**Background**

Contract sprayers treat small, steep or wet plots that a tractor cannot enter. They need a battery-powered spraying quadcopter that one person can carry in a van, unfold at the field's edge and refill many times a day. We plan to build 2,000 a year.

**Goals**

- Carry 10 L (10 kg) of spray liquid.
- Weigh 14.3 kg with its battery and an empty tank.
- Hover with a full tank for 0.17 h on no more than 3,400 W.
- Give 147 N of peak thrust at each rotor.
- Spray 2 to 3 L/min over a 4 m swath, through standard 110° flat-fan tips.
- Leave less than 0.1 L that cannot be sprayed.
- Fold without tools to 900 x 900 x 750 mm.
- Cost less than US$1,600 to make, without the battery.

**Constraints**

- Ready to fly, it stands within a 2.1 m square, blades included.
- It uses the operators' existing packs: 12 cells, 16 Ah, 44.4 V nominal, 50.4 V full, 710 Wh, 172 x 236 x 90 mm, 4.3 kg. A pack is changed without tools.
- The tank is filled through an opening of at least 80 mm with the battery in place.
- Nothing between the feet hangs lower than 120 mm, to clear stubble.
- It survives a level 3 g landing with a full tank, and 200 N of drag along one side's feet.
- The tank with all it carries holds against 400 N downward.
- It carries forward obstacle sensing, height sensing, a video camera, and satellite positioning with a compass.
- It works in sun, dust and pesticide mist at 0 to 40 °C, and is washed down daily.

# The design

## What lifts, and what it lifts

Adding up the pieces gives about 16.3 kg with the battery, so 26.3 kg full. That is an estimate still to be weighed, and it is over the target. I size for it: 26.3 x 9.81 / 4 = 64.5 N a rotor in hover. Peak thrust gives 4 x 147 / 258 = 2.3 times the weight.

The load cases are:

- 147 N up at each rotor.
- 400 N down on the tank.
- 3 x 64.5 = 194 N up at each leg in a level 3 g landing.
- 200 N along one skid.

## Rotor size, arm length and the fold

| Choice | Taken | Alternative | Why it loses |
|---|---|---|---|
| Propeller | 762 mm | 610 mm | Ideal hover power rises by 762 / 610, or 25%, past 3,400 W |
| | | 900 mm | Its 418 mm blade no longer lies along the 410 mm between rotor and fold |
| Motor diagonal | 1,500 mm | 1,100 mm | Blade tips would reach 169 mm from the centre, over the body |
| Folding | All four arms clockwise, 130° | In pairs towards each other | Fold points are 481 mm apart along a side; two 456 mm arms collide |
| Fold lock | Screwed collar | Side latch opposite the hinge | Both would lie at mid-height, where they do little against upward bending |
| Battery | On the tank, under the body | On top of the body | 4.3 kg would sit above the rotors, on a plate that need not carry it |
| Nozzles | Under the rotors | Separate boom | One more thing to fold |

Open, the machine measures 1,061 + 762 = 1,823 mm a side. Folded, with the blades laid back along the arms, it is about 795 x 755 mm.

## A 40 mm arm that also holds its wiring

At the edge of the outer root clamp, 162.5 mm from the centre, peak thrust bends the arm with 147 x 0.5875 = 86 N m. A 40 x 1 mm tube has a section modulus of 1,165 mm³, so it carries 74 MPa against a yield of about 240. A 30 x 1 mm tube would carry 135 MPa, but its 28 mm bore cannot take the leads. Their slack lies in a coil 33.5 mm across, and folding draws on it.

Carbon tubes would save about 0.3 kg over the four arms. The cost aim decides for 6061-T6: it is sawn and drilled, and only the outer tubes need turned ends.

Each inner tube lies in two split clamps, 57 mm apart, between two plates with a 50 mm gap. The outer clamp takes 147 x 593 / 57 + 147 = 1.7 kN. A screw's tip keys the tube at the inner clamp, where the bending has run out. The bottom plate is 2.66 mm thick because it takes the legs' bending; the top one is 1.52 mm.

## Closing the fold

The hinge pin is vertical and lies 32 mm beside the arm's axis, so thrust does not try to fold it. An M50 x 2 collar draws the swinging half's flange against the fixed half. Eight N m on the greased thread gives about 1.2 kN.

The faces meet 378 mm from the rotor. Hovering needs 64.5 x 378 / 23.8 = 1.0 kN to hold them against tipping, and peak thrust needs 2.3 kN. A ring this narrow loses contact on its lower side at about half the tipping moment, so the faces part slightly there even in hover, and at the peak the collar's thread carries the rest. That stays open: keeping them shut at the peak takes 4.7 kN, or about 31 N m on this collar, so the joint needs a wider face or a stronger lock, and it must be tested for wear and play. The collar has 2 mm of reserve as the faces wear, and an O-ring's friction helps against its shaking loose. A collar that backs off would let an arm fold in flight, so it also needs a sprung catch, released by hand. Over those 2 mm of wear the collar comes to rest up to a full turn further round, so the catch has to hold it at any angle; how is still to be worked out.

## Motor and propeller

Each rotor is a direct-drive outrunner of 110 rpm/V, or 0.087 N m/A.

| | Needed | Available |
|---|---|---|
| Hover | 2.5 N m (estimate) | 2.8 N m rated |
| Peak | 5.5 N m, 63 A | 80 A x 0.087 = 7.0 N m |
| Voltage at 4,400 rpm | 40 + 63 x 0.08 = 45 V | 50.4 V full, 44.4 V nominal |

Hovering at about 2,900 rpm takes 4 x (2.5 x 304 + 29² x 0.08) = 3.3 kW. Two 6901 bearings carry the hollow shaft. The blades pivot between two hub plates, so they fold back by hand and centrifugal pull straightens them.

## A tank that shrinks

The tank is rotationally moulded HDPE with a 3 mm wall. Its filler stands on a snout behind the battery, with a clear bore of 94 mm. The sump lies where the sloping chin meets the floor, so it stays lowest from level to 15° nose down.

Moulded pockets scatter by about 0.8 mm plus 0.8% of their distance. Over the battery tray's 269 mm diagonal that is ±2.95 mm. The slots in the tray point at its middle and take up ±3.5 mm. Brass inserts sit in blind pockets, so no screw passes the wall.

Eight M4 screws through the legs and upper cross tubes hold the tank. At 0.4 N m each pulls about 500 N; friction at 0.2 holds 100 N, against 400 / 8 = 50 N.

## Legs that splay

The legs are 20 x 1 mm tubes leaning 20°, on skids 584 mm apart. The weakest section is the 6 mm hole for the tank's screw, 351 mm up the leg: 194 x 351 x sin 20° / 171 = 136 MPa. Touching down on one skid doubles that, so the leg then yields at about 2.6 g.

Drag of 200 N bends each end of the lower cross tube with 100 x (184 + 167) / 2 = 17.6 N m, or 106 MPa in a 16 x 1 mm tube.

## Pieces, materials and processes

| Pieces | Material | Process | What it asks of the shape |
|---|---|---|---|
| Canopy, lower shell | ASA | Injection moulding | 2 mm walls, draft, slides at the arm holes |
| Arm, leg and cross tubes | 6061-T6 | Sawn, drilled | Straight lengths, through holes |
| Root clamps, fold, pods, motor housings, leg sockets | A380 | Die casting; machined where fits need it | Draft, machining stock |
| Centre, pump and radar plates | 6061-T6 | Laser cutting | Flat outlines |
| Battery tray | 5052-H32 | Laser cutting, bending | Two bent lugs |
| Tees, rod holders, blades | PA6-GF30 | Injection moulding | Open halves, cored roots |
| Hub plates | 6061-T6 | Stamping, reaming | One flat pattern |
| Tank | HDPE | Rotational moulding | Rounded edges, slotted neighbours |
| Seal, leg boots | Foam | Die cutting | Flat outlines |

At 2,000 machines a year the dies pay. The 16 halves of the root clamps all come from one casting.

Stators, magnet rings, controllers, pump, nozzles, sensors, connectors and bearings are bought.

## Leads and hoses

Power and signal leads run inside the arms and cross the fold in a 12 mm conduit. It is clamped on one side and slides through a grommet on the other. Four plugs feed the rotors from a varnished board. No fuse lies in a rotor's circuit, since one that blew would drop the machine. Hoses of 8 mm run along the arms. All leads to the tank's pump and sensors pass one sealed plug.

## Assembly and service

The bottom plate comes first, with board, shell and leg frames. The finished arms are pushed in through the shell's grommets on to the lower halves of their clamps; the upper halves follow, and the arms are plugged in. Then come the top plate, electronics and mast, the equipped tank from below, nozzles, hoses, canopy, propellers and battery.

In the field, the battery is unstrapped, lifted 12 mm over its lug and drawn out forwards. The tank comes off with eight screws, its plug and its hoses. Its leads still need lacing to the legs, which isn't in the model yet.

## Check against the brief

| Target | Verdict |
|---|---|
| 10 L | To be tested by filling |
| 14.3 kg | Missed: about 16.3 kg. Carbon tubes would win back only 0.3 kg, so the buyer is asked whether 16.3 kg will do |
| 0.17 h on 3,400 W | Probably missed, to be tested: takes 578 Wh, 81% of the pack, with 0.1 kW left, of which electronics and pump take 0.08 kW. The controllers' losses and thinner air at 40 °C are not counted and probably exceed the rest: they have to be worked out, and weight or propeller changed to suit |
| 147 N a rotor | Missed on a part-used pack: needs 45 V at the motor. To be tested on a full one: 4 x 63 = 252 A lowers its voltage, and the arm and motor plugs, rated 60 A, carry 63 A for seconds. The motors need a winding for more rpm/V, worked out from the pack's voltage under load; it draws more current, which the pack's protection board, plugs and controllers must bear |
| 2 to 3 L/min | To be tested: six 015 tips pass 3 L/min at about 2.1 bar; the pump gives 5 L/min unrestricted, and its flow against that pressure and the hoses' loss is to be worked out from its curve |
| 4 m swath | To be tested |
| Under 0.1 L left | Missed by estimate, to be tested: about 0.03 L in the tank and about 0.1 L in the hoses make 0.13 L. Hoses of narrower bore must hold under 0.07 L together with filter, pump and nozzles; their pressure loss is to be worked out |
| Folded size, no tools | Size met: 795 x 755 x 642 mm, within 900 x 900 x 750 mm. No tools: to be tested, since 8 N m on a 57 mm collar takes 280 N at its rim; if that is too much for a hand, the collar needs wings. A stronger lock must close by hand too |
| 2.1 m square | Met: 1.82 m |
| Pack fits, changed without tools | Size met: 238 mm between the tray's lugs for 236 mm. No tools: strap and plug, but the buyer must say whether the packs have this plug |
| 80 mm filler | Met: 94 mm |
| 120 mm clearance | Met: 139 mm under the pump |
| 3 g level landing | To be tested: leg tubes at 136 MPa are below yield, but sockets and plate are not worked out |
| 200 N drag | To be tested: the cross tube at 106 MPa is below yield, but the nylon tees are not worked out |
| 400 N on the tank | To be tested: friction holds twice the load when new, but the plastic may creep |
| Sensors and camera | Met: all have seats |
| Sun, dust, mist, washing, 0 to 40 °C | To be tested; the heat of motors and controllers at 40 °C is to be worked out first |
| US$1,600 | Not costed, which must be done before dies are ordered; aluminium tube, shared castings and moulded blades serve it |

One more weak spot: the battery's plug is the only full isolator, as there is no stop button. The handset needs a latching stop switch that shuts off all four motor controllers past the flight controller, before anyone reaches between the blades; its reliability has to be worked out, as a false stop drops the machine.

None of these changes is in the model that follows. Next:

1. Model and try the stop and the catch: holds up release.
2. Choose the motors and measure thrust and hover power: holds up release.
3. Get the buyer's answer on weight: holds up release, as a no changes the castings.
4. Measure what the new hoses leave: holds up release, as the 0.1 L limit is missed until they meet it.
5. Settle the fold's clamping, and work out the leg sockets, bottom plate, nylon tees and the pull left in the tank's screws after creep: holds up release.

design.py (build123d, millimetres) builds the pieces and their assembly, and ends with product, the parts list, where each made piece names the folder of its shop programs. Its other words: bodies: what moves as one, the first standing still; joins: how the copies of a body hold; joints: a tree, each at 0 in the pose drawn; stops: copies that meet at the end of a range; cables: drawn only; order: each copy with the way it comes from, and how far; show: about six seconds of the product at work; carries: the load of its use; yearly: how many are made in a year; spec: the ratings, loads, sizes and flows of such a product; drives: what moves each axis; tools: tool points with their payload; balances: it walks, flies, swims or balances. Part 1 of 4:

FILE: design.py
"""Crop-spraying quadcopter, 10 litres. The nose points to -y."""
import functools
import math

from build123d import *


# Layout
DIAGONAL = 1500
ROTOR_R = DIAGONAL / 2
ARM_Z = 528  # height of the arm tubes' axes
ARM_BEARINGS = (-135, -45, 45, 135)  # front left, front right, rear right, rear left
ARM_D, TUBE_WALL = 40, 1.0
FOLD_R, FOLD_SIDE, FOLD_ANGLE = 340, 32, 130  # the pin: from the centre, beside the tube; its swing
PROPELLER_D = 762
PROPELLER_BEARINGS = (-45, -47, -62, 82)
DRAFT = 1.5
CLEAR = {3: 3.4, 4: 4.5, 5: 5.5}  # clearance holes for M3, M4, M5

# Covers
COVER_WALL, COVER_ROUND = 2, 7
SHELL_FLOOR, SHELL_WAIST, SHELL_RIM = 489, 526, 556
SHELL_HEEL, NOSE_TUCK = 500, 22  # below the heel the arm facets tuck under; the nose does from the waist, at this angle
BODY_SIDE, BODY_END, BODY_ARM, BODY_FLANK = 150, 178, 175, 178  # from the centre to the side, nose, arm and flank facets
FLANK_BEARING = 57
SEAL_T, SEAL_SQUEEZED, SEAL_W = 3, 2, 4
CANOPY_RIM = SHELL_RIM + SEAL_SQUEEZED
# y, half width of the spine, height of its crown, height of the valley beside it, height of the wing's edge
CANOPY_ROWS = ((-190, 42, 566, 560, 556), (-143, 54, 587, 574, 558), (-95, 72, 604, 584, 561), (-48, 80, 611, 590, 563), (0, 81, 614, 593, 564),
               (48, 79, 615, 594, 564), (95, 74, 613, 593, 562), (143, 62, 602, 583, 559), (190, 44, 574, 563, 556))
CANOPY_WING, CANOPY_FLANK, CANOPY_CAMBER = 158, 20, 3
BROW_R, BROW_OUT = 22, 1.5  # the arch over the lens
ARM_HOLE, GROMMET_SQUEEZE = 46, 0.6
LENS_Z, LENS_D, LENS_HOLE, BEZEL_D = 545, 14, 14.5, 21
VENTS, VENT_PITCH, VENT_W, VENT_Z = 9, 11, 4, (497, 521)
WELL_AT, WELL_D = (66, 124), 8  # screw wells of both covers
MEMBRANE, AERIAL, AERIAL_X, AERIAL_Z = (100, 31, 0.4), (26, 10, 1), 31, 541  # stuck inside the shell, behind the vents and in its nose and tail
GLAND_AT, LOOM_AT, ANTENNA_AT = (105, -20), (105, 20), (-108, 16)  # in the floor: the main leads' gland, the sockets of the tank's loom and of the antenna
GLAND_D, LOOM_D, ANTENNA_D, PANEL_PLAY = 25, 25, 12, 0.4  # their threads

# Centre frame
PLATE_T, BOTTOM_T, PLATE_GAP = 1.52, 2.66, 50  # the bottom plate takes the legs' bending
DECK_LOW, DECK_HIGH = ARM_Z - PLATE_GAP / 2, ARM_Z + PLATE_GAP / 2  # the plates' inner faces
PLATE_UNDER, PLATE_OVER = DECK_LOW - BOTTOM_T, DECK_HIGH + PLATE_T
PLATE_ARM, PLATE_ARM_HALF, PLATE_SIDE, PLATE_END = 164, 31, 132, 133
SPACER_AT = (124, 36)
ROOT_R, ROOT_BOLT, ROOT_POST, ROOT_LUG, ROOT_W, ROOT_GAP = (100, 157), 23.2, 13, 17, 11, 0.6
STUB_FROM, KEY_HOLE = 88, 4.1  # a screw's tip keys each tube where it carries no bending
BOARD_SIDE, BOARD_CORNER, BOARD_T, BOARD_HOLE, POST_H = 96, 6, 2, 41, 8
BOARD_Z = DECK_LOW + POST_H
ARM_SOCKET_R, MAIN_PAD_AT, MAIN_PAD_D = 32, 13, 5
PAD_SIZE = (40, 30, 3)
MAST_R, MAST_D, MAST_TOP = 222, 10, 627

# Landing gear
LEG_D, LEG_WALL, BRACE_D = 20, 1.0, 16
LEG_LEAN, LEG_Y = 20, 71
SKID_X, SKID_Z, SKID_L = 292, 14, 520
BRACE_AT = (184, 351)  # along the leg from the skid
CAP_D, CAP_L, CAP_END, CAP_GRIP = 28, 55, 5, 0.8
TEE_WALL, TEE_GAP, TEE_BOSS, TEE_WEB, TEE_BOLT_OUT, TEE_POST, TEE_PILOT = 2.6, 0.8, 7.6, 4.4, 6.6, 8.6, 2.3
# bore and length of the run, then of the branch
SKID_TEE, BRACE_TEE, HANGER_TEE, MAST_TEE = (LEG_D, 32, LEG_D, 46), (LEG_D, 40, BRACE_D, 28), (LEG_D, 40, BRACE_D, 46), (ARM_D, 26, MAST_D, 42)
HANGER_PAD, HANGER_HOLE, HANGER_SLOT_W = 12, 6, 5  # the tubes' holes and the tees' slots allow for the tank's shrinkage
PEG_D, PEG_HOLE, PEG_L, PEG_IN, BUTT_GAP = 3.8, 4.1, 1.6, 8, 0.5  # pegs in the tees key the tubes
SOCKET_D, SOCKET_L, SOCKET_EARS, SOCKET_EAR_OUT = 25, 58, (34, 50), 16
SOCKET_FOOT, SOCKET_SCREWS, SOCKET_BORE, SOCKET_LEAD_IN, SLIT_END = (38, 36, 6.3), (13.5, 12), 20.24, 0.6, 14  # the bore is a 51/64 drill's
LEG_PORT, BOOT_T, BOOT_SQUEEZE = (42, 38), 8, 1  # the floor's opening for a socket, and the foam that fills it

# Tank
TANK_WALL, TANK_ROUND = 3, 7
TANK_TOP, TANK_DECK, TANK_CREASE, TANK_BOTTOM = 368, 348, 305, 207
TANK_GAP = 16  # from the legs' plane to the tank's side
TANK_NOSE, TANK_NOSE_LEAN = (0, -160, 270), 7
TANK_CHIN, TANK_CHIN_SLOPE = (0, -112, 232), 15
TANK_CORNER, TANK_TAIL, SNOUT_END, SNOUT_HALF = (132, -155, 308), 185, 315, 68
DECK_HALF, DECK_END, GROOVE_X, GROOVE_W, GROOVE_DEPTH = 100, 118, 43, 18, 5
RADAR_PAD = 4
SNOUT_TOP, FILLER_Y, FILLER_D = 364, 243, 98
LID_D, LID_PITCH, LID_SEAT, LID_DEPTH, LID_RIBS = 104, 4, 32, 24, 12
SUMP_Y, SUMP_Z, SUMP_FLOOR, SUMP_SLOPE = -9, 196, (80, 44), 55  # where the chin meets the floor, the lowest place from level to 15 degrees nose down
OUTLET_X, OUTLET_BEARING, OUTLET_D, LEVEL_X, LEVEL_D = -16, 150, 20, 21, 12  # M20 x 1.5 and M12 x 1, in the sump
PORT_WALL, PORT_FLANGE, PORT_RIM = 2.5, 8, 6  # their weld-in bosses
INSERT_D, INSERT_L, INSERT_POCKET, INSERT_PAD, INSERT_PAD_D = 5, 8, 11, 3, 14  # heat-set in blind pockets of moulded pads, so that no screw passes the wall
SHRINK_SLOT_W, TRAY_SLOT_L, CARRIER_SLOT_L = 4.8, 7.5, 6  # the plates' slots for the tank's screws, as wide as ISO 273 coarse
INSERT_PILOT, INSERT_DRILLED = 4, 9.5  # the obstacle radar's feet have round holes, so its four pockets are moulded small and drilled this deep in one jig
HANGER_Y = (-LEG_Y, -33, 33, LEG_Y)  # the tank's screws, through the legs and the hangers
BATTERY_SIZE, BATTERY_Y = (172, 236, 90), -20
TRAY_W, TRAY_SCREWS, TRAY_PADS, TRAY_LUG, STRAP_W = 199, (92, 98), (62, 55), (24, 11), 25
PUMP_Z, PUMP_D, PUMP_FROM, PUMP_L, PUMP_W = 165, 50, 8, 123, 76
PUMP_PLATE, PUMP_PLATE_Y, PUMP_PLATE_SCREWS, PUMP_SCREWS = (112, 84), 66, (48, 33), (31, 10)
PUMP_PORT_Y, FILTER_AT = 94, (-72, 143, 185)
CHIN_PLATE, CHIN_PLATE_SCREWS, CHIN_SCREWS = (120, 66), (52, 25), (52, 10)
RADAR_SIDE, RADAR_T, RADAR_Z, RADAR_SCREWS = 64, 16, 300, (38, 20)

# Folding joint; x runs outward from the pin
FORK_FROM, FORK_D, FORK_BAND, FORK_SEAT = -72, 44, 51, -20
FORK_BOLTS, FORK_BOSS = (-62, -31), 24.5
BAND_FROM, BAND_TO, NOSE_END, NOSE_BORE = -17, 9, 32, 43
# The collar screws on to the fork's nose, and its shoulder draws the tongue's flange against it: 8 N m on the greased thread clamps the faces with 1.2 kN
LOCK_D, LOCK_PITCH, LOCK_RELIEF, LOCK_TURNS = 50, 2, 4, 10.5  # M50 x 2
FLANGE_D, FLANGE_END = 47.6, 46
LOCK_RESERVE = 2  # how much further the collar can go as the faces wear
EAR_R, EAR_IN, EAR_OUT, PIN_D, PIN_HOLE, LUG_HOLE = 8.5, 10.5, 15, 6, 6.03, 6.2  # the lug floats on the pin, so that the faces seat
# Two nested disc springs press a sliding bush on the lug, and the lug on a fibre washer: 1.3 kN and 3 N m of friction keep a folded arm folded
DISC, DISC_SQUEEZE, DISCS = (6.2, 12.5, 0.7, 0.3), 0.22, 2  # DIN 2093 A: bore, outside, thickness and cone
HINGE_BUSH, BUSH_FLANGE, BUSH_HOLE, FRICTION_D = (PIN_D, 10, 10), (14, 2), 10.1, 15
SLOT_BACK, SLOT_ROUND, SLOT_FLOOR, SLOT_WEB, STOP_Y = -10, 5, 12, 2.4, 25  # the web closes the nose's section
EAR_RELIEF = (-1, 14, 16.2, 25)  # middle, floor, side and length of a pocket that thins the casting beside each ear
LUG_HALF, LUG_GAP, LUG_GAP_Y, LUG_POCKET, STRAP_IN = 9.5, 5, 28.5, (6, 10), 14
TUBE_SEAT, SLEEVE_D, SLEEVE_END, TONGUE_KEY = 35, 43.6, 62, 41
DOG_SCREW, DOG, DOG_HOLE = (4, 5), (2.5, 1.25), 3.3  # ISO 4028: its dog enters the tube's hole and its shoulder seats there, with its top under the flange's face
# The leads cross the joint in a stiff conduit. It is clamped in the fork and slides through a grommet in the tongue: folding draws out a loop of 36 radius, opening pushes it home
CONDUIT_D, CONDUIT_FROM, CONDUIT_TO, GROMMET_Y, GROMMET_HOLE, GROMMET_BORE = 12, 82, 500, 6, 20, 15
LEAD_CLAMP_X, LEAD_SCREW_Z, LEAD_BOSS = -3, 14.5, 23.5
LEAD_CLAMP_BACK, LEAD_CLAMP_WALL, LEAD_CLAMP_W = 6.5, 2.4, 9
COLLAR_FROM, COLLAR_KNEE, COLLAR_END, COLLAR_D, COLLAR_TAIL, COLLAR_BORE, COLLAR_RIBS, RIB_H = 12, 47, 81, 55, 45, 40.6, 24, 1.2
COLLAR_HOOP = 9  # the plain band round its mouth
ORING_AT, ORING_GROOVE = 68, (43.4, 2.5)
LEAD_IN_L, LEAD_IN_ANGLE, LEAD_IN_ROUNDS = 2, 15, (0.2, 2)  # ISO 3601-2, on both ends of the arm tube; the radii of its tip and heel
KEY_SINK = 4.7  # breaks the rims of the key holes that the O-ring passes

# Pod; the origin lies where the rotor's axis meets the arm's
POD_D, POD_WALL, POD_FLOOR, POD_RIM = 92, 2, -24, 4
NECK_END, NECK_W, CLAMP_END, CLAMP_WALL, CLAMP_GAP = -62, 45, -105, 2.4, 1
CLAMP_SCREWS, CLAMP_SCREW_Y, CLAMP_LUG = (-99, -87), 25.5, 6
POD_KEY, POD_KEY_BOSS = -75, 24.5  # under the tube
TUB_RIB, TUB_RIB_Y, DRAIN_D, DRAINS = 3.6, 14, 3, ((-24, 0), (36, 0), (0, -28), (0, 28))
POD_SCREW_R, POD_SCREW_BEARINGS, LAMP_X, LAMP_HOLE = 35, (40, 135, 225, 320), -43, 10  # the motor fits one way round only
BASE_TOP, BASE_PILOT, BASE_BOSS = 6.5, 87.6, 10
BEARING = (12, 24, 6)  # 6901
BEARING_Z, TOWER_D, TOWER_TOP, RETAINER_GROOVE = (6, 27), 30, 36.5, (25.2, 1.3)  # DIN 472
STATOR_D, STATOR_Z, STATOR_H, RING_D, AIR_GAP = 81, 14, 20, 88, 0.5
PHASE_X, PHASE_PLUG, PHASE_PITCH, PHASE_MOUTH, PHASE_GRIP = 26, (7, 19), 6, 0, 8  # MR60: the motor plugs into its controller as it is set down
BELL_D, BELL_FROM, BELL_TOP, BELL_WEB, BELL_VENTS, BELL_SPOKE, BOSS_D, BOSS_TOP = 91, 8, 42, 2.5, 8, 6, 35, 49.5
BOSS_SCREW_BEARINGS, BOSS_SCREW_Z, BOSS_SCREW_L = (-112, -68), 46, 12
SHAFT_HEAD, SHAFT_BORE, SHAFT_END, SHAFT_GROOVE, SHIM_T = (14, 5), 7, 2, (11.5, 1.1), 0.5  # DIN 471
HUB_PLATE, HUB_CIRCLE, HUB_SPACER_D, PIVOT_R = (40, 3.04), 25, 35, 32
ROOT_D, ROOT_T, WASHER_T = 28, 8.5, 1
EYE_BUSH = (PIN_D, 10, 8)
BLEND_FROM, BLEND_KNEE, BLEND_TO, BLEND_T, BLEND_R = 12.4, 15.5, 28, 5.2, 6  # the root's faces run out into the blade without a step
BLADE_Z = BOSS_TOP + HUB_PLATE[1] + WASHER_T + ROOT_T / 2
BLADE_L = PROPELLER_D / 2 - PIVOT_R
# From the pivot: leading edge (y, z), trailing edge (y, z), thickness, land of the edges. 60 N a rotor at 2800 rpm, 147 N at 4400.
# The blade rises from its root, so that its pull cancels the thrust's bending: 9 MPa in the neck when hovering, 21 at full speed
BLADE_ROWS = ((8, 13, -0.5, -13, -0.5, 6, 3), (30, 15, 1.5, -17, -1.5, 6, 2), (60, 18, 6, -26, -5.5, 5.2, 1.2), (95, 21, 10, -38, -9.5, 4.5, 0.9), (125, 22, 12.5, -44, -10.5, 4.4, 0.9),
              (160, 21, 13.5, -40, -5, 4, 0.9), (220, 18, 14, -30, 2.5, 3.4, 0.9), (280, 14, 14.5, -21, 7.5, 2.7, 0.9), (325, 10, 14.5, -15, 10.5, 2.1, 0.9), (BLADE_L, 1, 14.5, -12, 12.5, 1.6, 0.9))

# Drop rod and nozzle, from the pod's origin
HOLDER_D, HOLDER_END, HOLDER_FOOT, HOLDER_SCREW_X, HOLDER_PIN = 21, -87, 5, 15, -38
SHELF_Z = -16  # the controller's seat in the tub
ROD_D, ROD_WALL, ROD_TOP, ROD_END, ROD_PIN = 15, 1, -26, -168, (3, 20)
VALVE_Z, OUTLET_Z, TWIN_Z, TWIN_ANGLE, HOSE_PORT = -180, -204, -232, 45, -15
HOSE_D, SUCTION_D, COUPLER_AT, TIE_R = 8, 12, (-39, 0, -75), (250, 535)
SLACK_FROM, SLACK_PITCH, SLACK_TURNS, SLACK_R = 520, 48, 3, 14.5  # beyond the conduit the leads lie coiled in the arm tube: 135 to spare, of which folding takes 102

UP = (Align.CENTER, Align.CENTER, Align.MIN)
DOWN = (Align.CENTER, Align.CENTER, Align.MAX)


def tan(degrees):
    return math.tan(math.radians(degrees))


def polar(r, degrees):
    return r * math.cos(math.radians(degrees)), r * math.sin(math.radians(degrees))


def corners(x, y):
    return [(-x, -y), (x, -y), (x, y), (-x, y)]


def outline(plane, *points):
    """A closed sketch through the points: half a section to revolve, or a shape to extrude."""
    with BuildSketch(plane) as sketch:
        Polygon(*points, align=None)
    return sketch.sketch


def facet_plane(point, bearing, rise):
    """The plane through a point that faces out along a bearing from +x, tilted up by rise."""
    level, up = polar(1, rise)
    return Plane(point, x_dir=(*polar(1, bearing + 90), 0), z_dir=(*polar(level, bearing), up))


def faceted(facets, radius, wall=0):
    """The body inside the facets and their mirror images in x, with rounded edges; with wall, the room inside it."""
    with BuildPart() as body:
        Box(1500, 1500, 1500)
        for (x, y, z), bearing, rise in facets:
            split(bisect_by=facet_plane((x, y, z), bearing, rise).offset(-radius), keep=Keep.BOTTOM)
            if abs(bearing) != 90:
                split(bisect_by=facet_plane((-x, y, z), 180 - bearing, rise).offset(-radius), keep=Keep.BOTTOM)
        offset(amount=radius - wall, kind=Kind.ARC)
    return body.part


# ---------------------------------------------------------------- Covers

# Round the right half of the body: distance from the centre, bearing, the height below which the facet tucks under, and how steeply
BODY_FACETS = [(BODY_SIDE, 0, SHELL_WAIST, 10)] + [(reach, way * bearing, waist, tuck) for way in (-1, 1) for reach, bearing, waist, tuck in (
    (BODY_ARM, 45, SHELL_HEEL, 30), (BODY_FLANK, FLANK_BEARING, SHELL_WAIST, 14), (BODY_END, 90, SHELL_WAIST, NOSE_TUCK))]
LEG_TOP = (PLATE_UNDER - SKID_Z) / math.cos(math.radians(LEG_LEAN))  # from the skid to the bottom plate
SOCKET_X = SKID_X - polar(LEG_TOP, LEG_LEAN)[1]
LEAD_HOLES = [(GLAND_AT, GLAND_D), (LOOM_AT, LOOM_D), (ANTENNA_AT, ANTENNA_D)]
LEG_PORT_X = SOCKET_X + 1
NOSE_FACE = facet_plane((0, -BODY_END, SHELL_RIM), -90, -DRAFT)
LENS_PLACE = NOSE_FACE.location * Pos(0, LENS_Z - SHELL_RIM)


def body_plan(inset, z):
    """The outline that shell, seal and canopy share."""
    with BuildSketch(Plane.XY.offset(z)) as plan:
        Rectangle(2 * (BODY_SIDE - inset), 2 * (BODY_END - inset))
        for reach, bearing in ((BODY_ARM, 45), (BODY_FLANK, FLANK_BEARING), (BODY_FLANK, -FLANK_BEARING), (BODY_ARM, -45)):
            Rectangle(2 * (reach - inset), 4 * BODY_END, rotation=bearing, mode=Mode.INTERSECT)
        fillet(plan.vertices(), COVER_ROUND - inset)
    return plan.sketch


@functools.cache
def shell_body(wall=0):
    facets = [((0, 0, SHELL_FLOOR), 90, -90), ((0, 0, SHELL_RIM + 20), 90, 90)]
    for reach, bearing, waist, tuck in BODY_FACETS:
        facets.append(((*polar(reach, bearing), SHELL_RIM), bearing, -DRAFT))
        facets.append(((*polar(reach - (SHELL_RIM - waist) * tan(DRAFT), bearing), waist), bearing, -tuck))
    return faceted(facets, COVER_ROUND, wall)


def well(floor, way, wall):
    """A tapered screw well whose floor touches a plate at that height; way is the side that it opens to. wall 0 is its outside."""
    depth, r = 60, WELL_D / 2 + COVER_WALL - wall
    with BuildPart() as wells:
        with Locations(*[(x, y, floor + way * wall) for x, y in corners(*WELL_AT)]):
            Cone(r, r + depth * tan(DRAFT), depth, align=UP, rotation=(90 - 90 * way, 0, 0))
    return wells.part


def arm_ports():
    ports = []
    for bearing in ARM_BEARINGS:
        with BuildPart(facet_plane((*polar(BODY_ARM - 6, bearing), ARM_Z), bearing, 0)) as port:
            Cylinder(ARM_HOLE / 2, 200, align=UP)
        ports.append(port.part)
    return ports


def nose_vents():
    with BuildPart() as vents:
        with BuildSketch(Plane.XZ.offset(BODY_END - 22)):
            with Locations((0, sum(VENT_Z) / 2)):
                with GridLocations(VENT_PITCH, 0, VENTS, 1):
                    SlotOverall(VENT_Z[1] - VENT_Z[0], VENT_W, rotation=90)
        extrude(amount=25)
    return vents.part


@functools.cache
def shell_moulding():
    with BuildPart() as shell:
        add(shell_body())
        add(shell_body(COVER_WALL), mode=Mode.SUBTRACT)
        split(bisect_by=Plane.XY.offset(SHELL_RIM), keep=Keep.BOTTOM)
        add(well(PLATE_UNDER, -1, 0) & shell_body(COVER_WALL / 2))
        add(well(PLATE_UNDER, -1, COVER_WALL), mode=Mode.SUBTRACT)
        add([*arm_ports(), nose_vents()], mode=Mode.SUBTRACT)
        with BuildSketch(Plane.XY.offset(SHELL_FLOOR - 1)):
            with Locations(*corners(LEG_PORT_X, LEG_Y)):  # the leg sockets pass through
                RectangleRounded(*LEG_PORT, 3)
            for at, d in LEAD_HOLES:
                with Locations(at):
                    Circle((d + PANEL_PLAY) / 2)
            with Locations(*corners(*WELL_AT)):
                Circle(CLEAR[4] / 2)
        extrude(amount=DECK_LOW - SHELL_FLOOR, mode=Mode.SUBTRACT)
    return shell.part


def make_lower_shell():
    with BuildPart() as shell:
        add(shell_moulding())
        with Locations(LENS_PLACE):
            Cylinder(LENS_HOLE / 2, 4 * COVER_WALL, mode=Mode.SUBTRACT)
    return shell.part


@functools.cache
def canopy_body(wall=0):
    """A crowned spine between two wings, trimmed to the body's outline."""
    with BuildPart() as body:
        for y, half, crown, valley, edge in CANOPY_ROWS:
            shoulder, foot = half - 0.3 * wall, half + CANOPY_FLANK - 0.3 * wall
            right = [(shoulder - CANOPY_FLANK, crown - CANOPY_CAMBER / 2), (shoulder, crown - CANOPY_CAMBER), (foot, valley),
                     ((foot + CANOPY_WING) / 2, (valley + edge) / 2 + CANOPY_CAMBER), (CANOPY_WING, edge)]
            poles = [(x, z - 1.05 * wall) for x, z in [*[(-x, z) for x, z in right[::-1]], (0, crown), *right]]
            with BuildSketch(Plane.XZ.offset(-y)):
                with BuildLine():
                    BSpline(poles, [0, 0, *range(len(poles) - 1), len(poles) - 2, len(poles) - 2], degree=2)
                    Polyline(poles[-1], (CANOPY_WING, SHELL_WAIST), (-CANOPY_WING, SHELL_WAIST), poles[0])
                make_face()
        loft()
        loft([body_plan(wall + rise * tan(DRAFT), CANOPY_RIM + rise) for rise in (-wall, 65)], ruled=True, mode=Mode.INTERSECT)
    return body.part


def brow():
    with BuildPart() as arch:
        with Locations(facet_plane((0, -BODY_END, LENS_Z), -90, DRAFT).offset(-1)):
            Cone(BROW_R + 1, BROW_R - BROW_OUT, BROW_OUT + 1.3, align=UP)
        split(bisect_by=Plane.XY.offset(CANOPY_RIM), keep=Keep.TOP)
    return arch.part


@functools.cache
def make_canopy():
    with BuildPart() as canopy:
        add(canopy_body())
        add(brow())
        add(canopy_body(COVER_WALL), mode=Mode.SUBTRACT)
        add(well(PLATE_OVER, 1, 0) & canopy_room())
        add(well(PLATE_OVER, 1, COVER_WALL), mode=Mode.SUBTRACT)
        with Locations(*[(x, y, DECK_HIGH) for x, y in corners(*WELL_AT)]):
            Cylinder(CLEAR[4] / 2, 6, align=UP, mode=Mode.SUBTRACT)
    return canopy.part


@functools.cache
def canopy_room():
    """All that lies under the middle of the canopy's wall."""
    with BuildPart() as room:
        add(canopy_body(COVER_WALL / 2))
        with Locations((0, 0, CANOPY_RIM)):
            Box(3 * BODY_END, 3 * BODY_END, 40, align=DOWN)
    return room.part


def make_canopy_seal():
    with BuildPart() as seal:
        extrude(body_plan(0, 0), amount=SEAL_T)
        extrude(body_plan(SEAL_W, 0), amount=SEAL_T, mode=Mode.SUBTRACT)
    return seal.part


def make_leg_boot():  # closed-cell foam, stuck under a socket's foot
    with BuildPart() as boot:
        with BuildSketch():
            with Locations((LEG_PORT_X - SOCKET_X, 0)):
                RectangleRounded(*[side + 2 * BOOT_SQUEEZE for side in LEG_PORT], 3 + BOOT_SQUEEZE)
            with Locations(((SOCKET_FOOT[2] + BOOT_T / 2) * tan(LEG_LEAN), 0)):
                Circle(SOCKET_D / 2 - BOOT_SQUEEZE, mode=Mode.SUBTRACT)
        extrude(amount=BOOT_T)
    return boot.part


def make_arm_grommet():
    bore, groove = ARM_D / 2 - GROMMET_SQUEEZE, ARM_HOLE / 2
    with BuildPart() as grommet:
        revolve(outline(Plane.XZ, (bore, -COVER_WALL - 2), (groove + 0.5, -COVER_WALL - 2), (groove + 1.5, -COVER_WALL), (groove, -COVER_WALL), (groove, 0),
                        (groove + 3.5, 0), (groove + 3.5, 2), (groove, 5), (bore, 5)), Axis.Z)
    return grommet.part


# ---------------------------------------------------------------- Tank

TANK_SIDE = SKID_X - (TANK_CREASE - SKID_Z) * tan(LEG_LEAN) - TANK_GAP / math.cos(math.radians(LEG_LEAN))
TANK_FACETS = [
    ((0, 0, TANK_TOP), 90, 90), ((0, 0, TANK_BOTTOM), 90, -90),
    ((TANK_SIDE, 0, TANK_CREASE), 0, LEG_LEAN), ((TANK_SIDE, 0, TANK_CREASE), 0, -45),
    (TANK_NOSE, -90, TANK_NOSE_LEAN), ((0, -150, TANK_DECK + 2), -90, 66), (TANK_NOSE, -90, -51), (TANK_CHIN, -90, TANK_CHIN_SLOPE - 90),
    (TANK_CORNER, -35, 20), (TANK_CORNER, -35, -38), (TANK_CORNER, -57, -44),
    ((0, TANK_TAIL, TANK_CREASE), 90, 6), ((0, TANK_TAIL, TANK_CREASE), 90, -12),
    ((40, TANK_TAIL, TANK_CREASE), 65, 6), ((40, TANK_TAIL, TANK_CREASE), 65, -12),
    ((TANK_SIDE, 105, TANK_CREASE), 40, 18), ((TANK_SIDE, 105, TANK_CREASE), 40, -32)]
SNOUT_FACETS = [
    ((0, 0, SNOUT_TOP), 90, 90), ((0, 0, TANK_BOTTOM + 16), 90, -90), ((0, TANK_TAIL - 40, 0), -90, 0),
    ((SNOUT_HALF, 0, TANK_CREASE), 0, 4), ((SNOUT_HALF, 0, TANK_CREASE), 0, -14),
    ((0, SNOUT_END, TANK_CREASE), 90, 6), ((0, SNOUT_END, TANK_CREASE), 90, -55),
    ((SNOUT_HALF, SNOUT_END - 35, TANK_CREASE), 45, 5), ((SNOUT_HALF, SNOUT_END - 35, TANK_CREASE), 45, -25)]
SUMP_FACETS = [
    ((0, 0, SUMP_Z), 90, -90), ((0, 0, TANK_BOTTOM + 30), 90, 90), ((SUMP_FLOOR[0] / 2, 0, SUMP_Z), 0, SUMP_SLOPE - 90),
    ((0, SUMP_Y + SUMP_FLOOR[1] / 2, SUMP_Z), 90, SUMP_SLOPE - 90), ((0, SUMP_Y - SUMP_FLOOR[1] / 2, SUMP_Z), -90, SUMP_SLOPE - 90)]
NOSE_PAD = facet_plane(TANK_NOSE, -90, TANK_NOSE_LEAN).offset(RADAR_PAD)
PAD_FACETS = [
    (tuple(NOSE_PAD.origin), -90, TANK_NOSE_LEAN), ((0, -120, 0), 90, 0), ((0, 0, TANK_DECK - 6), 90, 90),
    ((0, TANK_NOSE[1], TANK_NOSE[2] - 4), -90, -51), ((60, TANK_NOSE[1], TANK_NOSE[2] + 4), -20, 10), ((60, TANK_NOSE[1], TANK_NOSE[2] + 4), -30, -45)]

# Seats of the inserts, each with z out of the tank
LEG_FRAMES = [Rot(0, 0, turn) * Pos(SKID_X, 0, SKID_Z) * Rot(0, -LEG_LEAN, 0) * Plane.YZ.location for turn in (0, 180)]  # x along the skid, y up the legs, z outward
RADAR_SEAT = NOSE_PAD.location * Pos(0, RADAR_Z - TANK_NOSE[2])
CHIN_SEAT = facet_plane(TANK_CHIN, -90, TANK_CHIN_SLOPE - 90).location * Pos(0, -CHIN_PLATE[1] / 2 - 2)
PUMP_SEAT = Pos(0, PUMP_PLATE_Y, TANK_BOTTOM) * Rot(180, 0, 0)
TRAY_SEAT = Pos(0, BATTERY_Y, TANK_DECK)
HANGER_SEATS = [frame * Pos(x, BRACE_AT[1], -TANK_GAP) for frame in LEG_FRAMES for x in HANGER_Y]
INSERT_SEATS = [seat * Pos(at) for seat, holes in ((RADAR_SEAT, corners(*RADAR_SCREWS)), (CHIN_SEAT, corners(*CHIN_PLATE_SCREWS)), (PUMP_SEAT, corners(*PUMP_PLATE_SCREWS)), (TRAY_SEAT, corners(*TRAY_SCREWS)))
                for at in holes] + HANGER_SEATS
DRILLED_SEATS, MOULDED_SEATS = INSERT_SEATS[:4], INSERT_SEATS[4:]
OUTLET_SEAT, LEVEL_SEAT = [Pos(x, SUMP_Y, SUMP_Z) * Rot(0, 0, OUTLET_BEARING) * Rot(180, 0, 0) for x in (OUTLET_X, LEVEL_X)]
PORTS = [(OUTLET_SEAT, OUTLET_D + 2 * PORT_WALL), (LEVEL_SEAT, LEVEL_D + 2 * PORT_WALL)]


@functools.cache
def tank_body(wall=0):
    """The shut moulding; with wall, the room inside it."""
    with BuildPart() as body:
        add(faceted(TANK_FACETS, TANK_ROUND, wall))
        rise = TANK_TOP - TANK_DECK + 10
        with BuildSketch(Plane.XY.offset(TANK_DECK - wall)):  # the battery's deck, sunk between two shoulders
            with Locations((0, DECK_END + 0.4 * wall)):
                RectangleRounded(2 * DECK_HALF + 0.8 * wall, 400, 25 + 0.4 * wall, align=(Align.CENTER, Align.MAX))
        extrude(amount=rise, taper=-40, mode=Mode.SUBTRACT)
        with BuildSketch(Plane.XY.offset(TANK_DECK - GROOVE_DEPTH - wall)):
            with Locations((-GROOVE_X, DECK_END - 10 + 0.4 * wall), (GROOVE_X, DECK_END - 10 + 0.4 * wall)):
                Rectangle(GROOVE_W + 0.8 * wall, 400, align=(Align.CENTER, Align.MAX))
        extrude(amount=GROOVE_DEPTH + 2, taper=-45, mode=Mode.SUBTRACT)
        add(faceted(SNOUT_FACETS, TANK_ROUND, wall))
        add(faceted(PAD_FACETS, TANK_ROUND, wall))
        add(faceted(SUMP_FACETS, TANK_ROUND, wall))
        for seats, d in ((DRILLED_SEATS, INSERT_PILOT), (MOULDED_SEATS, INSERT_D)):
            with BuildPart(mode=Mode.PRIVATE) as pocket:  # the wall closes over each insert's pocket
                Cylinder(d / 2 + wall, 2 * (INSERT_POCKET - INSERT_PAD + wall))
                fillet(pocket.edges().filter_by(GeomType.CIRCLE), 0.4 * d + wall)
            with Locations(*seats):
                if not wall:
                    Cone(INSERT_PAD_D / 2 + 1, INSERT_PAD_D / 2, INSERT_PAD, align=UP)
                add(pocket.part, mode=Mode.SUBTRACT)
    return body.part


@functools.cache
def make_tank():
    r, floor = INSERT_D / 2, INSERT_PAD - INSERT_DRILLED
    with BuildPart() as drilled:  # ends in the drill's point
        revolve(outline(Plane.XZ, (0, floor - 0.3 * INSERT_D), (r, floor), (r, INSERT_PAD), (0, INSERT_PAD)), Axis.Z)
    with BuildPart() as tank:
        add(tank_body())
        add(tank_body(TANK_WALL), mode=Mode.SUBTRACT)
        for seat, d in (*PORTS, (Pos(0, FILLER_Y, SNOUT_TOP), FILLER_D)):
            with Locations(seat):
                Cylinder(d / 2, 4 * TANK_WALL, mode=Mode.SUBTRACT)
        with Locations(*DRILLED_SEATS):
            add(drilled.part, mode=Mode.SUBTRACT)
    return tank.part


def shrink_slots(screws, length):
    """Four slots that point at a plate's middle: the inserts move along them as the tank shrinks, and their flanks keep the plate centred."""
    with BuildSketch() as slots:
        for x, y in corners(*screws):
            with Locations((x, y)):
                SlotOverall(length, SHRINK_SLOT_W, rotation=math.degrees(math.atan2(y, x)))
    return slots.sketch


def tray_sketch(lug_reach):
    """The battery tray with its two lugs laid flat, reaching that far from the middle."""
    with BuildSketch() as flat:
        RectangleRounded(TRAY_W, BATTERY_SIZE[1] - 8, 8)
        RectangleRounded(TRAY_LUG[0], 2 * lug_reach, 0.5)
        add(shrink_slots(TRAY_SCREWS, TRAY_SLOT_L), mode=Mode.SUBTRACT)
        with GridLocations(BATTERY_SIZE[0] + 2, 0, 2, 1):
            SlotOverall(STRAP_W + 5, 4, rotation=90, mode=Mode.SUBTRACT)
        with GridLocations(0, 104, 1, 2):
            RectangleRounded(76, 92, 8, mode=Mode.SUBTRACT)
        with GridLocations(120, 0, 2, 1):
            RectangleRounded(30, 66, 8, mode=Mode.SUBTRACT)
    return flat.sketch


def make_battery_tray():
    inside, bend = BATTERY_SIZE[1] / 2 + 1, PLATE_T
    with BuildPart() as tray:
        extrude(tray_sketch(inside - bend), amount=PLATE_T)
        with BuildSketch(Plane.YZ) as lugs:
            with Locations((inside - bend, PLATE_T + bend)):
                Circle(bend + PLATE_T)
                Circle(bend, mode=Mode.SUBTRACT)
                Rectangle(10, 10, align=(Align.MIN, Align.MAX), mode=Mode.INTERSECT)
            with Locations((inside, PLATE_T + bend)):
                Rectangle(PLATE_T, TRAY_LUG[1] - PLATE_T - bend, align=Align.MIN)
            mirror(about=Plane.YZ)
        extrude(amount=TRAY_LUG[0] / 2, both=True)
    return tray.part


CLINCH_HOLE = 4.2  # for an M3 clinch nut


def carrier_plate(size, screws, nuts, window):
    with BuildPart() as plate:
        with BuildSketch():
            RectangleRounded(*size, 6)
            RectangleRounded(*window, 6, mode=Mode.SUBTRACT)
            add(shrink_slots(screws, CARRIER_SLOT_L), mode=Mode.SUBTRACT)
            with Locations(*corners(*nuts)):
                Circle(CLINCH_HOLE / 2, mode=Mode.SUBTRACT)
        extrude(amount=PLATE_T)
    return plate.part


def make_pump_plate():
    return carrier_plate(PUMP_PLATE, PUMP_PLATE_SCREWS, PUMP_SCREWS, (40, 56))


def make_chin_plate():
    return carrier_plate(CHIN_PLATE, CHIN_PLATE_SCREWS, CHIN_SCREWS, (70, 36))


# ---------------------------------------------------------------- Centre frame and landing gear

def round_arms(*points):
    """Points given along and beside one arm, repeated for all four."""
    return [tuple(Vector(r, s).rotate(Axis.Z, bearing))[:2] for bearing in ARM_BEARINGS for r, s in points]


ROOT_BOLTS = round_arms(*[(r, s) for r in ROOT_R for s in (-ROOT_POST, ROOT_POST)])
ROOT_KEYS = round_arms((ROOT_R[0], 0))
PINCH_SCREWS = round_arms(*[(r, s) for r in ROOT_R for s in (-ROOT_BOLT, ROOT_BOLT)])
BOARD_POSTS = round_arms((BOARD_HOLE, BOARD_HOLE))
SOCKET_PLACES = [Rot(0, 0, turn) * Pos(SOCKET_X, y, PLATE_UNDER) for turn in (0, 180) for y in (-LEG_Y, LEG_Y)]
SOCKET_BOLTS = [tuple((place * Pos(at)).position)[:2] for place in SOCKET_PLACES for at in corners(*SOCKET_SCREWS)]


def deck_sketch():
    """What both centre plates share: the outline and the spacers' holes."""
    tab = [tuple(Vector(PLATE_ARM, s).rotate(Axis.Z, 45))[:2] for s in (-PLATE_ARM_HALF, PLATE_ARM_HALF)]
    quarter = [(PLATE_SIDE, 0), (PLATE_SIDE + 5, 50), *tab, (WELL_AT[0] - 10, PLATE_END), (WELL_AT[0] - 30, PLATE_END - 22)]
    half = [(x, -y) for x, y in quarter[:0:-1]] + quarter
    with BuildSketch() as deck:
        Polygon(*half, *[(-x, -y) for x, y in half], align=None)
        fillet(deck.vertices(), 5)
        with Locations(*corners(*WELL_AT), *corners(*SPACER_AT)):
            Circle(CLEAR[4] / 2, mode=Mode.SUBTRACT)
    return deck.sketch


def make_bottom_plate():
    with BuildPart() as plate:
        with BuildSketch():
            add(deck_sketch())
            for holes, d in ((ROOT_BOLTS + SOCKET_BOLTS, CLEAR[4]), (BOARD_POSTS, CLEAR[3]), ([(0, 0)], 96)):
                with Locations(*holes):
                    Circle(d / 2, mode=Mode.SUBTRACT)
            with GridLocations(0, 164, 1, 2):
                RectangleRounded(96, 38, 12, mode=Mode.SUBTRACT)
            for at, d in LEAD_HOLES:  # the leads rise through these; beside the sockets the plate stays whole
                with Locations(at):
                    Circle(d / 2, mode=Mode.SUBTRACT)
        extrude(amount=BOTTOM_T)
    return plate.part


def make_top_plate():
    with BuildPart() as plate:
        with BuildSketch():
            add(deck_sketch())
            for holes, d in ((ROOT_BOLTS + PINCH_SCREWS, CLEAR[4]), (ROOT_KEYS, 8), (round_arms((sum(ROOT_R) / 2, 0)), 34)):  # a key reaches every screw of the root clamps
                with Locations(*holes):
                    Circle(d / 2, mode=Mode.SUBTRACT)
            with GridLocations(0, 124, 1, 2):  # the plugs are reached through these
                RectangleRounded(80, 64, 14, mode=Mode.SUBTRACT)
        extrude(amount=PLATE_T)
    return plate.part


@functools.cache
def saddle_casting():  # half of a stub's clamp: lugs for the pinch screws, posts for a plate
    bore, depth, parting = ARM_D / 2, (PLATE_GAP - ROOT_GAP) / 2, Plane.XY.offset(-ROOT_GAP / 2)
    with BuildPart() as saddle:
        revolve(outline(Plane.XY, (-ROOT_W / 2, bore - 1), (ROOT_W / 2, bore - 1), (ROOT_W / 2 - 1.2, bore + 2), (1.2 - ROOT_W / 2, bore + 2)), Axis.X)
        split(bisect_by=parting, keep=Keep.BOTTOM)
        with BuildSketch(parting):
            SlotCenterToCenter(2 * ROOT_BOLT, 8.6, rotation=90)
        extrude(amount=-ROOT_LUG, taper=1.5)
        with BuildSketch(parting):
            Rectangle(4.6, 2 * ROOT_BOLT - 7)
        extrude(amount=-depth, taper=1.5)
        with Locations(*[(0, y, -PLATE_GAP / 2) for y in (-ROOT_POST, 0, ROOT_POST)]):
            Cone(4.2, 4.8, depth, align=UP)
        Cylinder(bore, 2 * ROOT_W, rotation=(0, 90, 0), mode=Mode.SUBTRACT)
        add(saddle_pins(), mode=Mode.SUBTRACT)
        with Locations((0, -ROOT_POST, -PLATE_GAP / 2), (0, ROOT_POST, -PLATE_GAP / 2)):
            Cone(1.55, 1.25, 5.5, align=UP, mode=Mode.SUBTRACT)
    return saddle.part


def saddle_pins():
    """Cored holes for the pinch screws and in the middle post."""
    with BuildPart() as pins:
        with GridLocations(0, 2 * ROOT_BOLT, 1, 2):
            Cone(1.1, 1.6, ROOT_GAP / 2 + ROOT_LUG, align=DOWN)
        Cone(1.3, 2.1, PLATE_GAP / 2, align=DOWN)
    return pins.part


PINCH_THREAD = 11


def drilled_saddle(d, depth, keyed):
    with BuildPart() as saddle:
        add(saddle_casting())
        with GridLocations(0, 2 * ROOT_BOLT, 1, 2):
            Hole(1.65)
            Hole(d / 2, depth)
        with GridLocations(0, 2 * ROOT_POST, 1, 2):
            Hole(2)  # M4
        if keyed:
            Hole(2)  # M4
    return saddle.part


def make_root_saddle():
    return drilled_saddle(4, PINCH_THREAD, keyed=False)  # M4


def make_root_cap():
    return drilled_saddle(CLEAR[4], PLATE_GAP / 2, keyed=True)


def make_damping_pad():
    with BuildPart() as pad:
        with BuildSketch():
            RectangleRounded(*PAD_SIZE[:2], 3)
        extrude(amount=PAD_SIZE[2])
    return pad.part


SOCKET_PINS, SOCKET_PIN_D = 7.2, 3  # XT60
MAIN_PADS = [(MAIN_PAD_AT, 0), (0, -MAIN_PAD_AT)]  # plus, minus
PUMP_SOCKET, MODULE_SOCKET = (-26, 24), (-26, -24)


def make_distribution_board():  # its edges face the arms
    with BuildPart() as board:
        with BuildSketch():
            RectangleRounded(BOARD_SIDE, BOARD_SIDE, BOARD_CORNER)
            with Locations(*corners(BOARD_HOLE, BOARD_HOLE)):
                Circle(1.6, mode=Mode.SUBTRACT)
            with Locations(*MAIN_PADS):
                Circle(MAIN_PAD_D / 2, mode=Mode.SUBTRACT)
            with PolarLocations(ARM_SOCKET_R, 4):
                with GridLocations(0, SOCKET_PINS, 1, 2):
                    Circle(SOCKET_PIN_D / 2, mode=Mode.SUBTRACT)
        extrude(amount=BOARD_T)
    return board.part


def tube(d, wall, start, end, holes=()):
    """A length of tube along x, with holes right through: (x, "y" or "z", diameter)."""
    with BuildPart() as length:
        with BuildSketch(Plane.YZ.offset(start)):
            Circle(d / 2)
            Circle(d / 2 - wall, mode=Mode.SUBTRACT)
        extrude(amount=end - start)
        for x, along, size in holes:
            with Locations((x, 0, 0)):
                Cylinder(size / 2, 2 * d, rotation=(90 * (along == "y"), 0, 0), mode=Mode.SUBTRACT)
    return length.part


CROSS_END = LEG_Y - LEG_D / 2 - BUTT_GAP
CROSS_PEGS = [(side * (LEG_Y - BRACE_TEE[3] + PEG_IN), "z", PEG_HOLE) for side in (-1, 1)]
STUB = (ARM_D, TUBE_WALL, STUB_FROM, FOLD_R + FORK_SEAT)
STUB_HOLES = [(ROOT_R[0], "z", KEY_HOLE)] + [(FOLD_R + x, "y", CLEAR[4]) for x in FORK_BOLTS]
# diameter, wall, from, to, holes
TUBES = {
    "stub": (*STUB, STUB_HOLES),
    "mast_stub": (*STUB, STUB_HOLES + [(MAST_R, "y", PEG_HOLE)]),
    "arm_tube": (ARM_D, TUBE_WALL, FOLD_R + TUBE_SEAT, ROTOR_R + NECK_END, [(FOLD_R + TONGUE_KEY, "y", DOG_HOLE), (ROTOR_R + POD_KEY, "z", KEY_HOLE)]),
    "leg": (LEG_D, LEG_WALL, LEG_D / 2 + BUTT_GAP, LEG_TOP, [(SKID_TEE[3] - PEG_IN, "y", PEG_HOLE), (BRACE_AT[0], "y", PEG_HOLE), (BRACE_AT[1], "y", HANGER_HOLE)]),
    "skid": (LEG_D, LEG_WALL, CAP_END - SKID_L / 2, SKID_L / 2 - CAP_END, [(x, "z", PEG_HOLE) for x in (-LEG_Y, LEG_Y)]),
    "brace": (BRACE_D, LEG_WALL, -CROSS_END, CROSS_END, CROSS_PEGS),
    "hanger": (BRACE_D, LEG_WALL, -CROSS_END, CROSS_END, [(x, "z", HANGER_HOLE) for x in HANGER_Y[1:3]]),
    "drop_rod": (ROD_D, ROD_WALL, -ROD_TOP, -ROD_END, [(-HOLDER_PIN, "y", ROD_PIN[0])]),
    "mast": (MAST_D, LEG_WALL, ARM_D / 2, MAST_TOP - ARM_Z, [(MAST_TEE[3] - PEG_IN, "z", PEG_HOLE)])}


def make_stub():
    return tube(*TUBES["stub"])


def make_mast_stub():
    return tube(*TUBES["mast_stub"])


def make_arm_tube():
    """One lead-in enters the tongue. The collar's O-ring goes on over the other, wetted with soapy water."""
    r, (start, end) = ARM_D / 2, TUBES["arm_tube"][2:4]
    nose = r - LEAD_IN_L * tan(LEAD_IN_ANGLE)
    with BuildPart() as arm:
        add(tube(*TUBES["arm_tube"]))
        with BuildSketch() as turned:
            Polygon((start, 0), (end, 0), (end, nose), (end - LEAD_IN_L, r), (start + LEAD_IN_L, r), (start, nose), align=None)
            fillet(turned.vertices().group_by(Axis.Y)[1], LEAD_IN_ROUNDS[0])
            fillet(turned.vertices().group_by(Axis.Y)[-1], LEAD_IN_ROUNDS[1])
        revolve(axis=Axis.X, mode=Mode.INTERSECT)
        with Locations(*[Rot(turn, 0, 0) * Pos(ROTOR_R + POD_KEY, 0, r) for turn in (0, 180)]):
            CounterSinkHole(KEY_HOLE / 2, KEY_SINK / 2, 2 * TUBE_WALL, counter_sink_angle=90)
    return arm.part


def make_leg():
    with BuildPart() as leg:
        d, wall, start, end, holes = TUBES["leg"]
        add(tube(d, wall, start, end + d, holes))
        split(bisect_by=facet_plane((LEG_TOP, 0, 0), LEG_LEAN, 0), keep=Keep.BOTTOM)  # mitred, to bear on the bottom plate
    return leg.part


def make_skid():
    return tube(*TUBES["skid"])


def make_brace():
    return tube(*TUBES["brace"])


def make_hanger():
    return tube(*TUBES["hanger"])


def make_drop_rod():
    return tube(*TUBES["drop_rod"])


def make_mast():
    return tube(*TUBES["mast"])


HANGER_PADS, HANGER_PAD_Z = (0, HANGER_Y[3] - HANGER_Y[2]), TANK_GAP - INSERT_PAD


def tee_bolts(run_d, run_l, branch_d, branch_l):
    return [(side * (branch_d / 2 + TEE_BOLT_OUT), run_d / 2 + TEE_BOLT_OUT) for side in (-1, 1)]

def tee_half(run_d, run_l, branch_d, branch_l, pads=()):
    """Half of a split tee: the run lies along x, the branch along +y, and each half takes one of the two screws that draw a pair together."""
    run, branch, bolts = run_d / 2, branch_d / 2, tee_bolts(run_d, run_l, branch_d, branch_l)
    with BuildPart() as half:
        revolve(outline(Plane.XY, (-run_l / 2, 0), (run_l / 2, 0), (run_l / 2, run - 0.5), (run_l / 2 - 1.2, run + TEE_WALL), (1.2 - run_l / 2, run + TEE_WALL), (-run_l / 2, run - 0.5)), Axis.X)
        revolve(outline(Plane.XY, (0, 0), (branch + TEE_WALL - 0.2, 0), (branch + TEE_WALL - 0.2, branch_l - 1.2), (branch - 0.5, branch_l), (0, branch_l)), Axis.Y)
        split(bisect_by=Plane.XY.offset(TEE_GAP / 2))
        x, y = bolts[1]
        with BuildSketch(Plane.XY.offset(TEE_GAP / 2)) as web:
            with Locations((0, run)):
                Rectangle(2 * x + TEE_BOSS, y - run + TEE_BOSS / 2, align=(Align.CENTER, Align.MIN))
            fillet(web.vertices().group_by(Axis.Y)[-1], TEE_BOSS / 2)
            fillet(web.vertices().group_by(Axis.Y)[0], 2)
        extrude(amount=TEE_WEB - TEE_GAP / 2, taper=2)
        for y in pads:
            with Locations((0, y, HANGER_PAD_Z)):
                Cone(HANGER_PAD / 2 + 0.3, HANGER_PAD / 2, HANGER_PAD_Z - branch + 2, align=DOWN)
        Cylinder(run, 2 * run_l, rotation=(0, 90, 0), mode=Mode.SUBTRACT)
        Cylinder(branch, branch_l + 1, rotation=(-90, 0, 0), align=UP, mode=Mode.SUBTRACT)
        with Locations((*bolts[0], TEE_WEB)):
            Cone(3.3, 3.15, TEE_POST - TEE_WEB, align=UP)
        with Locations(bolts[0]):
            Cone(TEE_PILOT / 2 + 0.08, TEE_PILOT / 2 - 0.08, TEE_POST, align=UP, mode=Mode.SUBTRACT)
        with Locations(bolts[1]):
            Cone(CLEAR[3] / 2, CLEAR[3] / 2 - 0.1, TEE_WEB + 0.5, align=UP, mode=Mode.SUBTRACT)
    return half.part


def pegged_tee(run_d, run_l, branch_d, branch_l):
    """With a peg in each seat, so that no tube slides or turns when the nylon relaxes."""
    with BuildPart() as half:
        add(tee_half(run_d, run_l, branch_d, branch_l))
        with Locations((0, 0, run_d / 2 - PEG_L), (0, branch_l - PEG_IN, branch_d / 2 - PEG_L)):
            Cone(PEG_D / 2 - 0.1, PEG_D / 2, PEG_L + 1, align=UP)
    return half.part


def make_skid_tee():
    return pegged_tee(*SKID_TEE)


def make_brace_tee():
    return pegged_tee(*BRACE_TEE)


def hanger_pins():
    with BuildPart() as pins:
        with BuildSketch(Plane.XY.offset(HANGER_PAD_Z)):
            with Locations(*[(0, y) for y in HANGER_PADS]):
                SlotOverall(HANGER_HOLE, HANGER_SLOT_W, rotation=90)
        extrude(amount=-HANGER_PAD_Z, taper=-1)
    return pins.part


def make_hanger_tee():
    """The tank's screws pass through both halves and their tubes, and draw flat pads against the tank's inserts."""
    with BuildPart() as half:
        add(tee_half(*HANGER_TEE, HANGER_PADS))
        add(hanger_pins(), mode=Mode.SUBTRACT)
    return half.part


def make_mast_tee():
    return pegged_tee(*MAST_TEE)


SOCKET_TILT = Rot(0, LEG_LEAN, 0)  # the foot, seen from the leg
SOCKET_EAR_HALF = 6


def socket_core():
    """The bore as cast, with the blade that forms the slit."""
    with BuildPart() as core:
        with Locations((0, 0, -SOCKET_L - 25)):
            Cone(LEG_D / 2 + 0.1, LEG_D / 2 - 1.4, SOCKET_L + 35, align=UP)
        with BuildSketch(Plane.XY.offset(-SOCKET_L - 25)):
            Rectangle(SOCKET_EAR_OUT + 8, 3.8, align=(Align.MAX, Align.CENTER))
        extrude(amount=SOCKET_L + 25 - SLIT_END, taper=1)
    return core.part


@functools.cache
def socket_casting():
    with BuildPart() as socket:
        revolve(outline(Plane.XZ, (0, 1 - SOCKET_L), (LEG_D / 2, -SOCKET_L), (LEG_D / 2 + 1.5, -SOCKET_L), (SOCKET_D / 2, 1 - SOCKET_L), (SOCKET_D / 2, 10), (0, 10)), Axis.Z)
        with BuildSketch(Plane(SOCKET_TILT * Plane.XZ.location)):
            Rectangle(SOCKET_FOOT[0], 2 * SOCKET_FOOT[2])
        extrude(amount=SOCKET_FOOT[1] / 2, both=True, taper=1)
        with BuildSketch(Plane.XZ):
            with Locations(*[(3 - SOCKET_EAR_OUT, -z) for z in SOCKET_EARS]):
                SlotCenterToCenter(6, 9)
        extrude(amount=SOCKET_EAR_HALF, both=True, taper=3)
        split(bisect_by=Plane(SOCKET_TILT), keep=Keep.BOTTOM)
        add(socket_core(), mode=Mode.SUBTRACT)
    return socket.part


def make_leg_socket():
    with BuildPart() as socket:
        add(socket_casting())
        Cylinder(SOCKET_BORE / 2, 3 * SOCKET_L, mode=Mode.SUBTRACT)
        with Locations((0, 0, -SOCKET_L)):
            Cone(SOCKET_BORE / 2 + SOCKET_LEAD_IN, SOCKET_BORE / 2, SOCKET_LEAD_IN, align=UP, mode=Mode.SUBTRACT)
        with Locations(*[(-SOCKET_EAR_OUT, 0, -z) for z in SOCKET_EARS]):
            Cylinder(CLEAR[3] / 2, 30, rotation=(90, 0, 0), mode=Mode.SUBTRACT)
        with Locations(*[SOCKET_TILT * Pos(at) for at in corners(*SOCKET_SCREWS)]):
            Cylinder(2, 2 * SOCKET_FOOT[2] + 2, mode=Mode.SUBTRACT)  # M4
    return socket.part


def make_skid_cap():
    r, bore = CAP_D / 2, (LEG_D - CAP_GRIP) / 2
    rings = [point for z in (22, 36) for point in ((r, z - 2), (r - 0.8, z - 1), (r - 0.8, z + 1), (r, z + 2))]
    with BuildPart() as cap:
        revolve(outline(Plane.XZ, (0, 0), (r - 3, 0), (r, 3), *rings, (r, CAP_L - 8), (r - 2, CAP_L), (bore + 0.8, CAP_L), (bore, CAP_L - 2), (bore, CAP_END), (0, CAP_END)), Axis.Z)
    return cap.part


# ---------------------------------------------------------------- Folding joint

PIN_AT = (0, -FOLD_SIDE)
STOCK = 0.5  # left on cast faces that are machined
LOCK_ROOT, LOCK_CORE = LOCK_D / 2 - 1.4, LOCK_D / 2 - 0.541 * LOCK_PITCH  # radii of the nose's relief, and of the collar's bore, which centres the flange
LEAD_SCREWS = [(LEAD_CLAMP_X, LEAD_BOSS, side * LEAD_SCREW_Z) for side in (-1, 1)]


@functools.cache
def fork_cores():
    """The bores as cast, on the stub's side and in the nose, where a flat leaves the web under the tongue's slot."""
    seat, meet, tip = ARM_D / 2 - 1.3, FORK_SEAT - STOCK, NOSE_END + STOCK
    with BuildPart() as web:
        with BuildSketch(Plane.YZ.offset(tip)):
            flat = SLOT_WEB - SLOT_FLOOR
            Polygon((flat, -EAR_IN), (flat, EAR_IN), (flat - 3, 24), (-30, 24), (-30, -24), (flat - 3, -24), align=None)
        extrude(amount=meet - tip - 1, dir=(1, 0, 0), taper=-1)
    with BuildPart() as nose:
        revolve(outline(Plane.XY, (meet, 0), (meet, seat), (FORK_SEAT + 2, seat + 0.1), (BAND_FROM + 3, NOSE_BORE / 2 - 0.9), (tip, NOSE_BORE / 2), (tip + 40, NOSE_BORE / 2), (tip + 40, 0)), Axis.X)
        add(web.part, mode=Mode.SUBTRACT)
    with BuildPart() as sleeve:
        revolve(outline(Plane.XY, (meet, 0), (meet, seat), (SLOT_BACK - 3, seat - 0.3), (SLOT_BACK - 3, 0)), Axis.X)
        add(web.part, mode=Mode.INTERSECT)
        revolve(outline(Plane.XY, (meet, 0), (meet, seat + 0.2), (FORK_FROM - STOCK, ARM_D / 2 - 0.3), (FORK_FROM - 40, ARM_D / 2 - 0.3), (FORK_FROM - 40, 0)), Axis.X)
    return sleeve.part, nose.part


def fork_groove():
    """The tongue's slot as cast."""
    with BuildPart() as groove:
        with BuildSketch(Plane.XZ.offset(SLOT_FLOOR + 0.4)):
            with Locations((SLOT_BACK + 0.5, 0)):
                RectangleRounded(80, 2 * EAR_IN - 1.6, SLOT_ROUND - 0.3, align=(Align.MIN, Align.CENTER))
        extrude(amount=STOP_Y - SLOT_FLOOR + 1, taper=-1)
    return groove.part


@functools.cache
def fork_casting():
    sleeve, band = FORK_D / 2, FORK_BAND / 2
    with BuildPart() as ears:
        with BuildSketch():
            with BuildLine():
                foot = polar(EAR_R, -12), polar(EAR_R, -140)
                front, back = [(x, y - FOLD_SIDE) for x, y in foot]
                Polyline(front, (BAND_TO, -10), (BAND_FROM + 1, -10), (BAND_FROM + 2, -STOP_Y - 1), back)
                ThreePointArc(back, (0, -FOLD_SIDE - EAR_R), front)
            make_face()
        extrude(amount=EAR_OUT + 2, both=True)
        out, back = EAR_OUT + 0.25, FOLD_SIDE + EAR_R + 1
        extrude(outline(Plane.YZ, (0, out + 0.7), (-back, out), (-back, -out), (0, -out - 0.7)), amount=30, both=True, mode=Mode.INTERSECT)
        gap, stop = EAR_IN - 0.2, STOP_Y + 0.6
        extrude(outline(Plane.YZ, (-stop, gap - 0.35), (-back, gap), (-back, -gap), (-stop, 0.35 - gap)), amount=30, both=True, mode=Mode.SUBTRACT)
    with BuildPart() as fork:
        revolve(outline(Plane.XY, (FORK_FROM - STOCK + 0.8, 0), (FORK_FROM - STOCK, sleeve - 2.5), (FORK_FROM - 0.2, sleeve - 0.6), (FORK_FROM + 1.5, sleeve), (BAND_FROM - 4, sleeve),
                        (BAND_FROM + 1, band), (BAND_TO + 1, band), (NOSE_END + 0.3, LOCK_D / 2 + 0.3), (NOSE_END + STOCK, NOSE_BORE / 2), (NOSE_END + STOCK, 0)), Axis.X)
        add(ears.part)
        with BuildSketch(Plane.XZ):
            with Locations(*[(x, 0) for x in FORK_BOLTS]):
                Circle(5.8)
        extrude(amount=FORK_BOSS, both=True, taper=3)  # bosses for the screws whose tips key the bonded stub
        with BuildSketch(Plane.XZ.offset(-LEAD_BOSS)):  # seats of the lead clamp's screws
            with Locations(*[(x, z) for x, _, z in LEAD_SCREWS]):
                Circle(3.3)
        extrude(amount=LEAD_BOSS / 2, taper=-3)
        x, floor, side, length = EAR_RELIEF
        with BuildSketch(Plane.XZ.offset(floor)):
            with GridLocations(0, 2 * side + 12, 1, 2):
                with Locations((x, 0)):
                    RectangleRounded(length, 12, 3)
        extrude(amount=8, taper=-2, mode=Mode.SUBTRACT)
        for core in (*fork_cores(), fork_groove()):
            add(core, mode=Mode.SUBTRACT)
    return fork.part


FORK_BORE, NOSE_FROM = ARM_D + 0.2, COLLAR_FROM - LOCK_RESERVE  # the tubes are bonded in
LOCK_FROM, LOCK_CHAMFER, LEAD_SCREW_HOLE = NOSE_FROM + LOCK_RELIEF, 1.2, 3.2
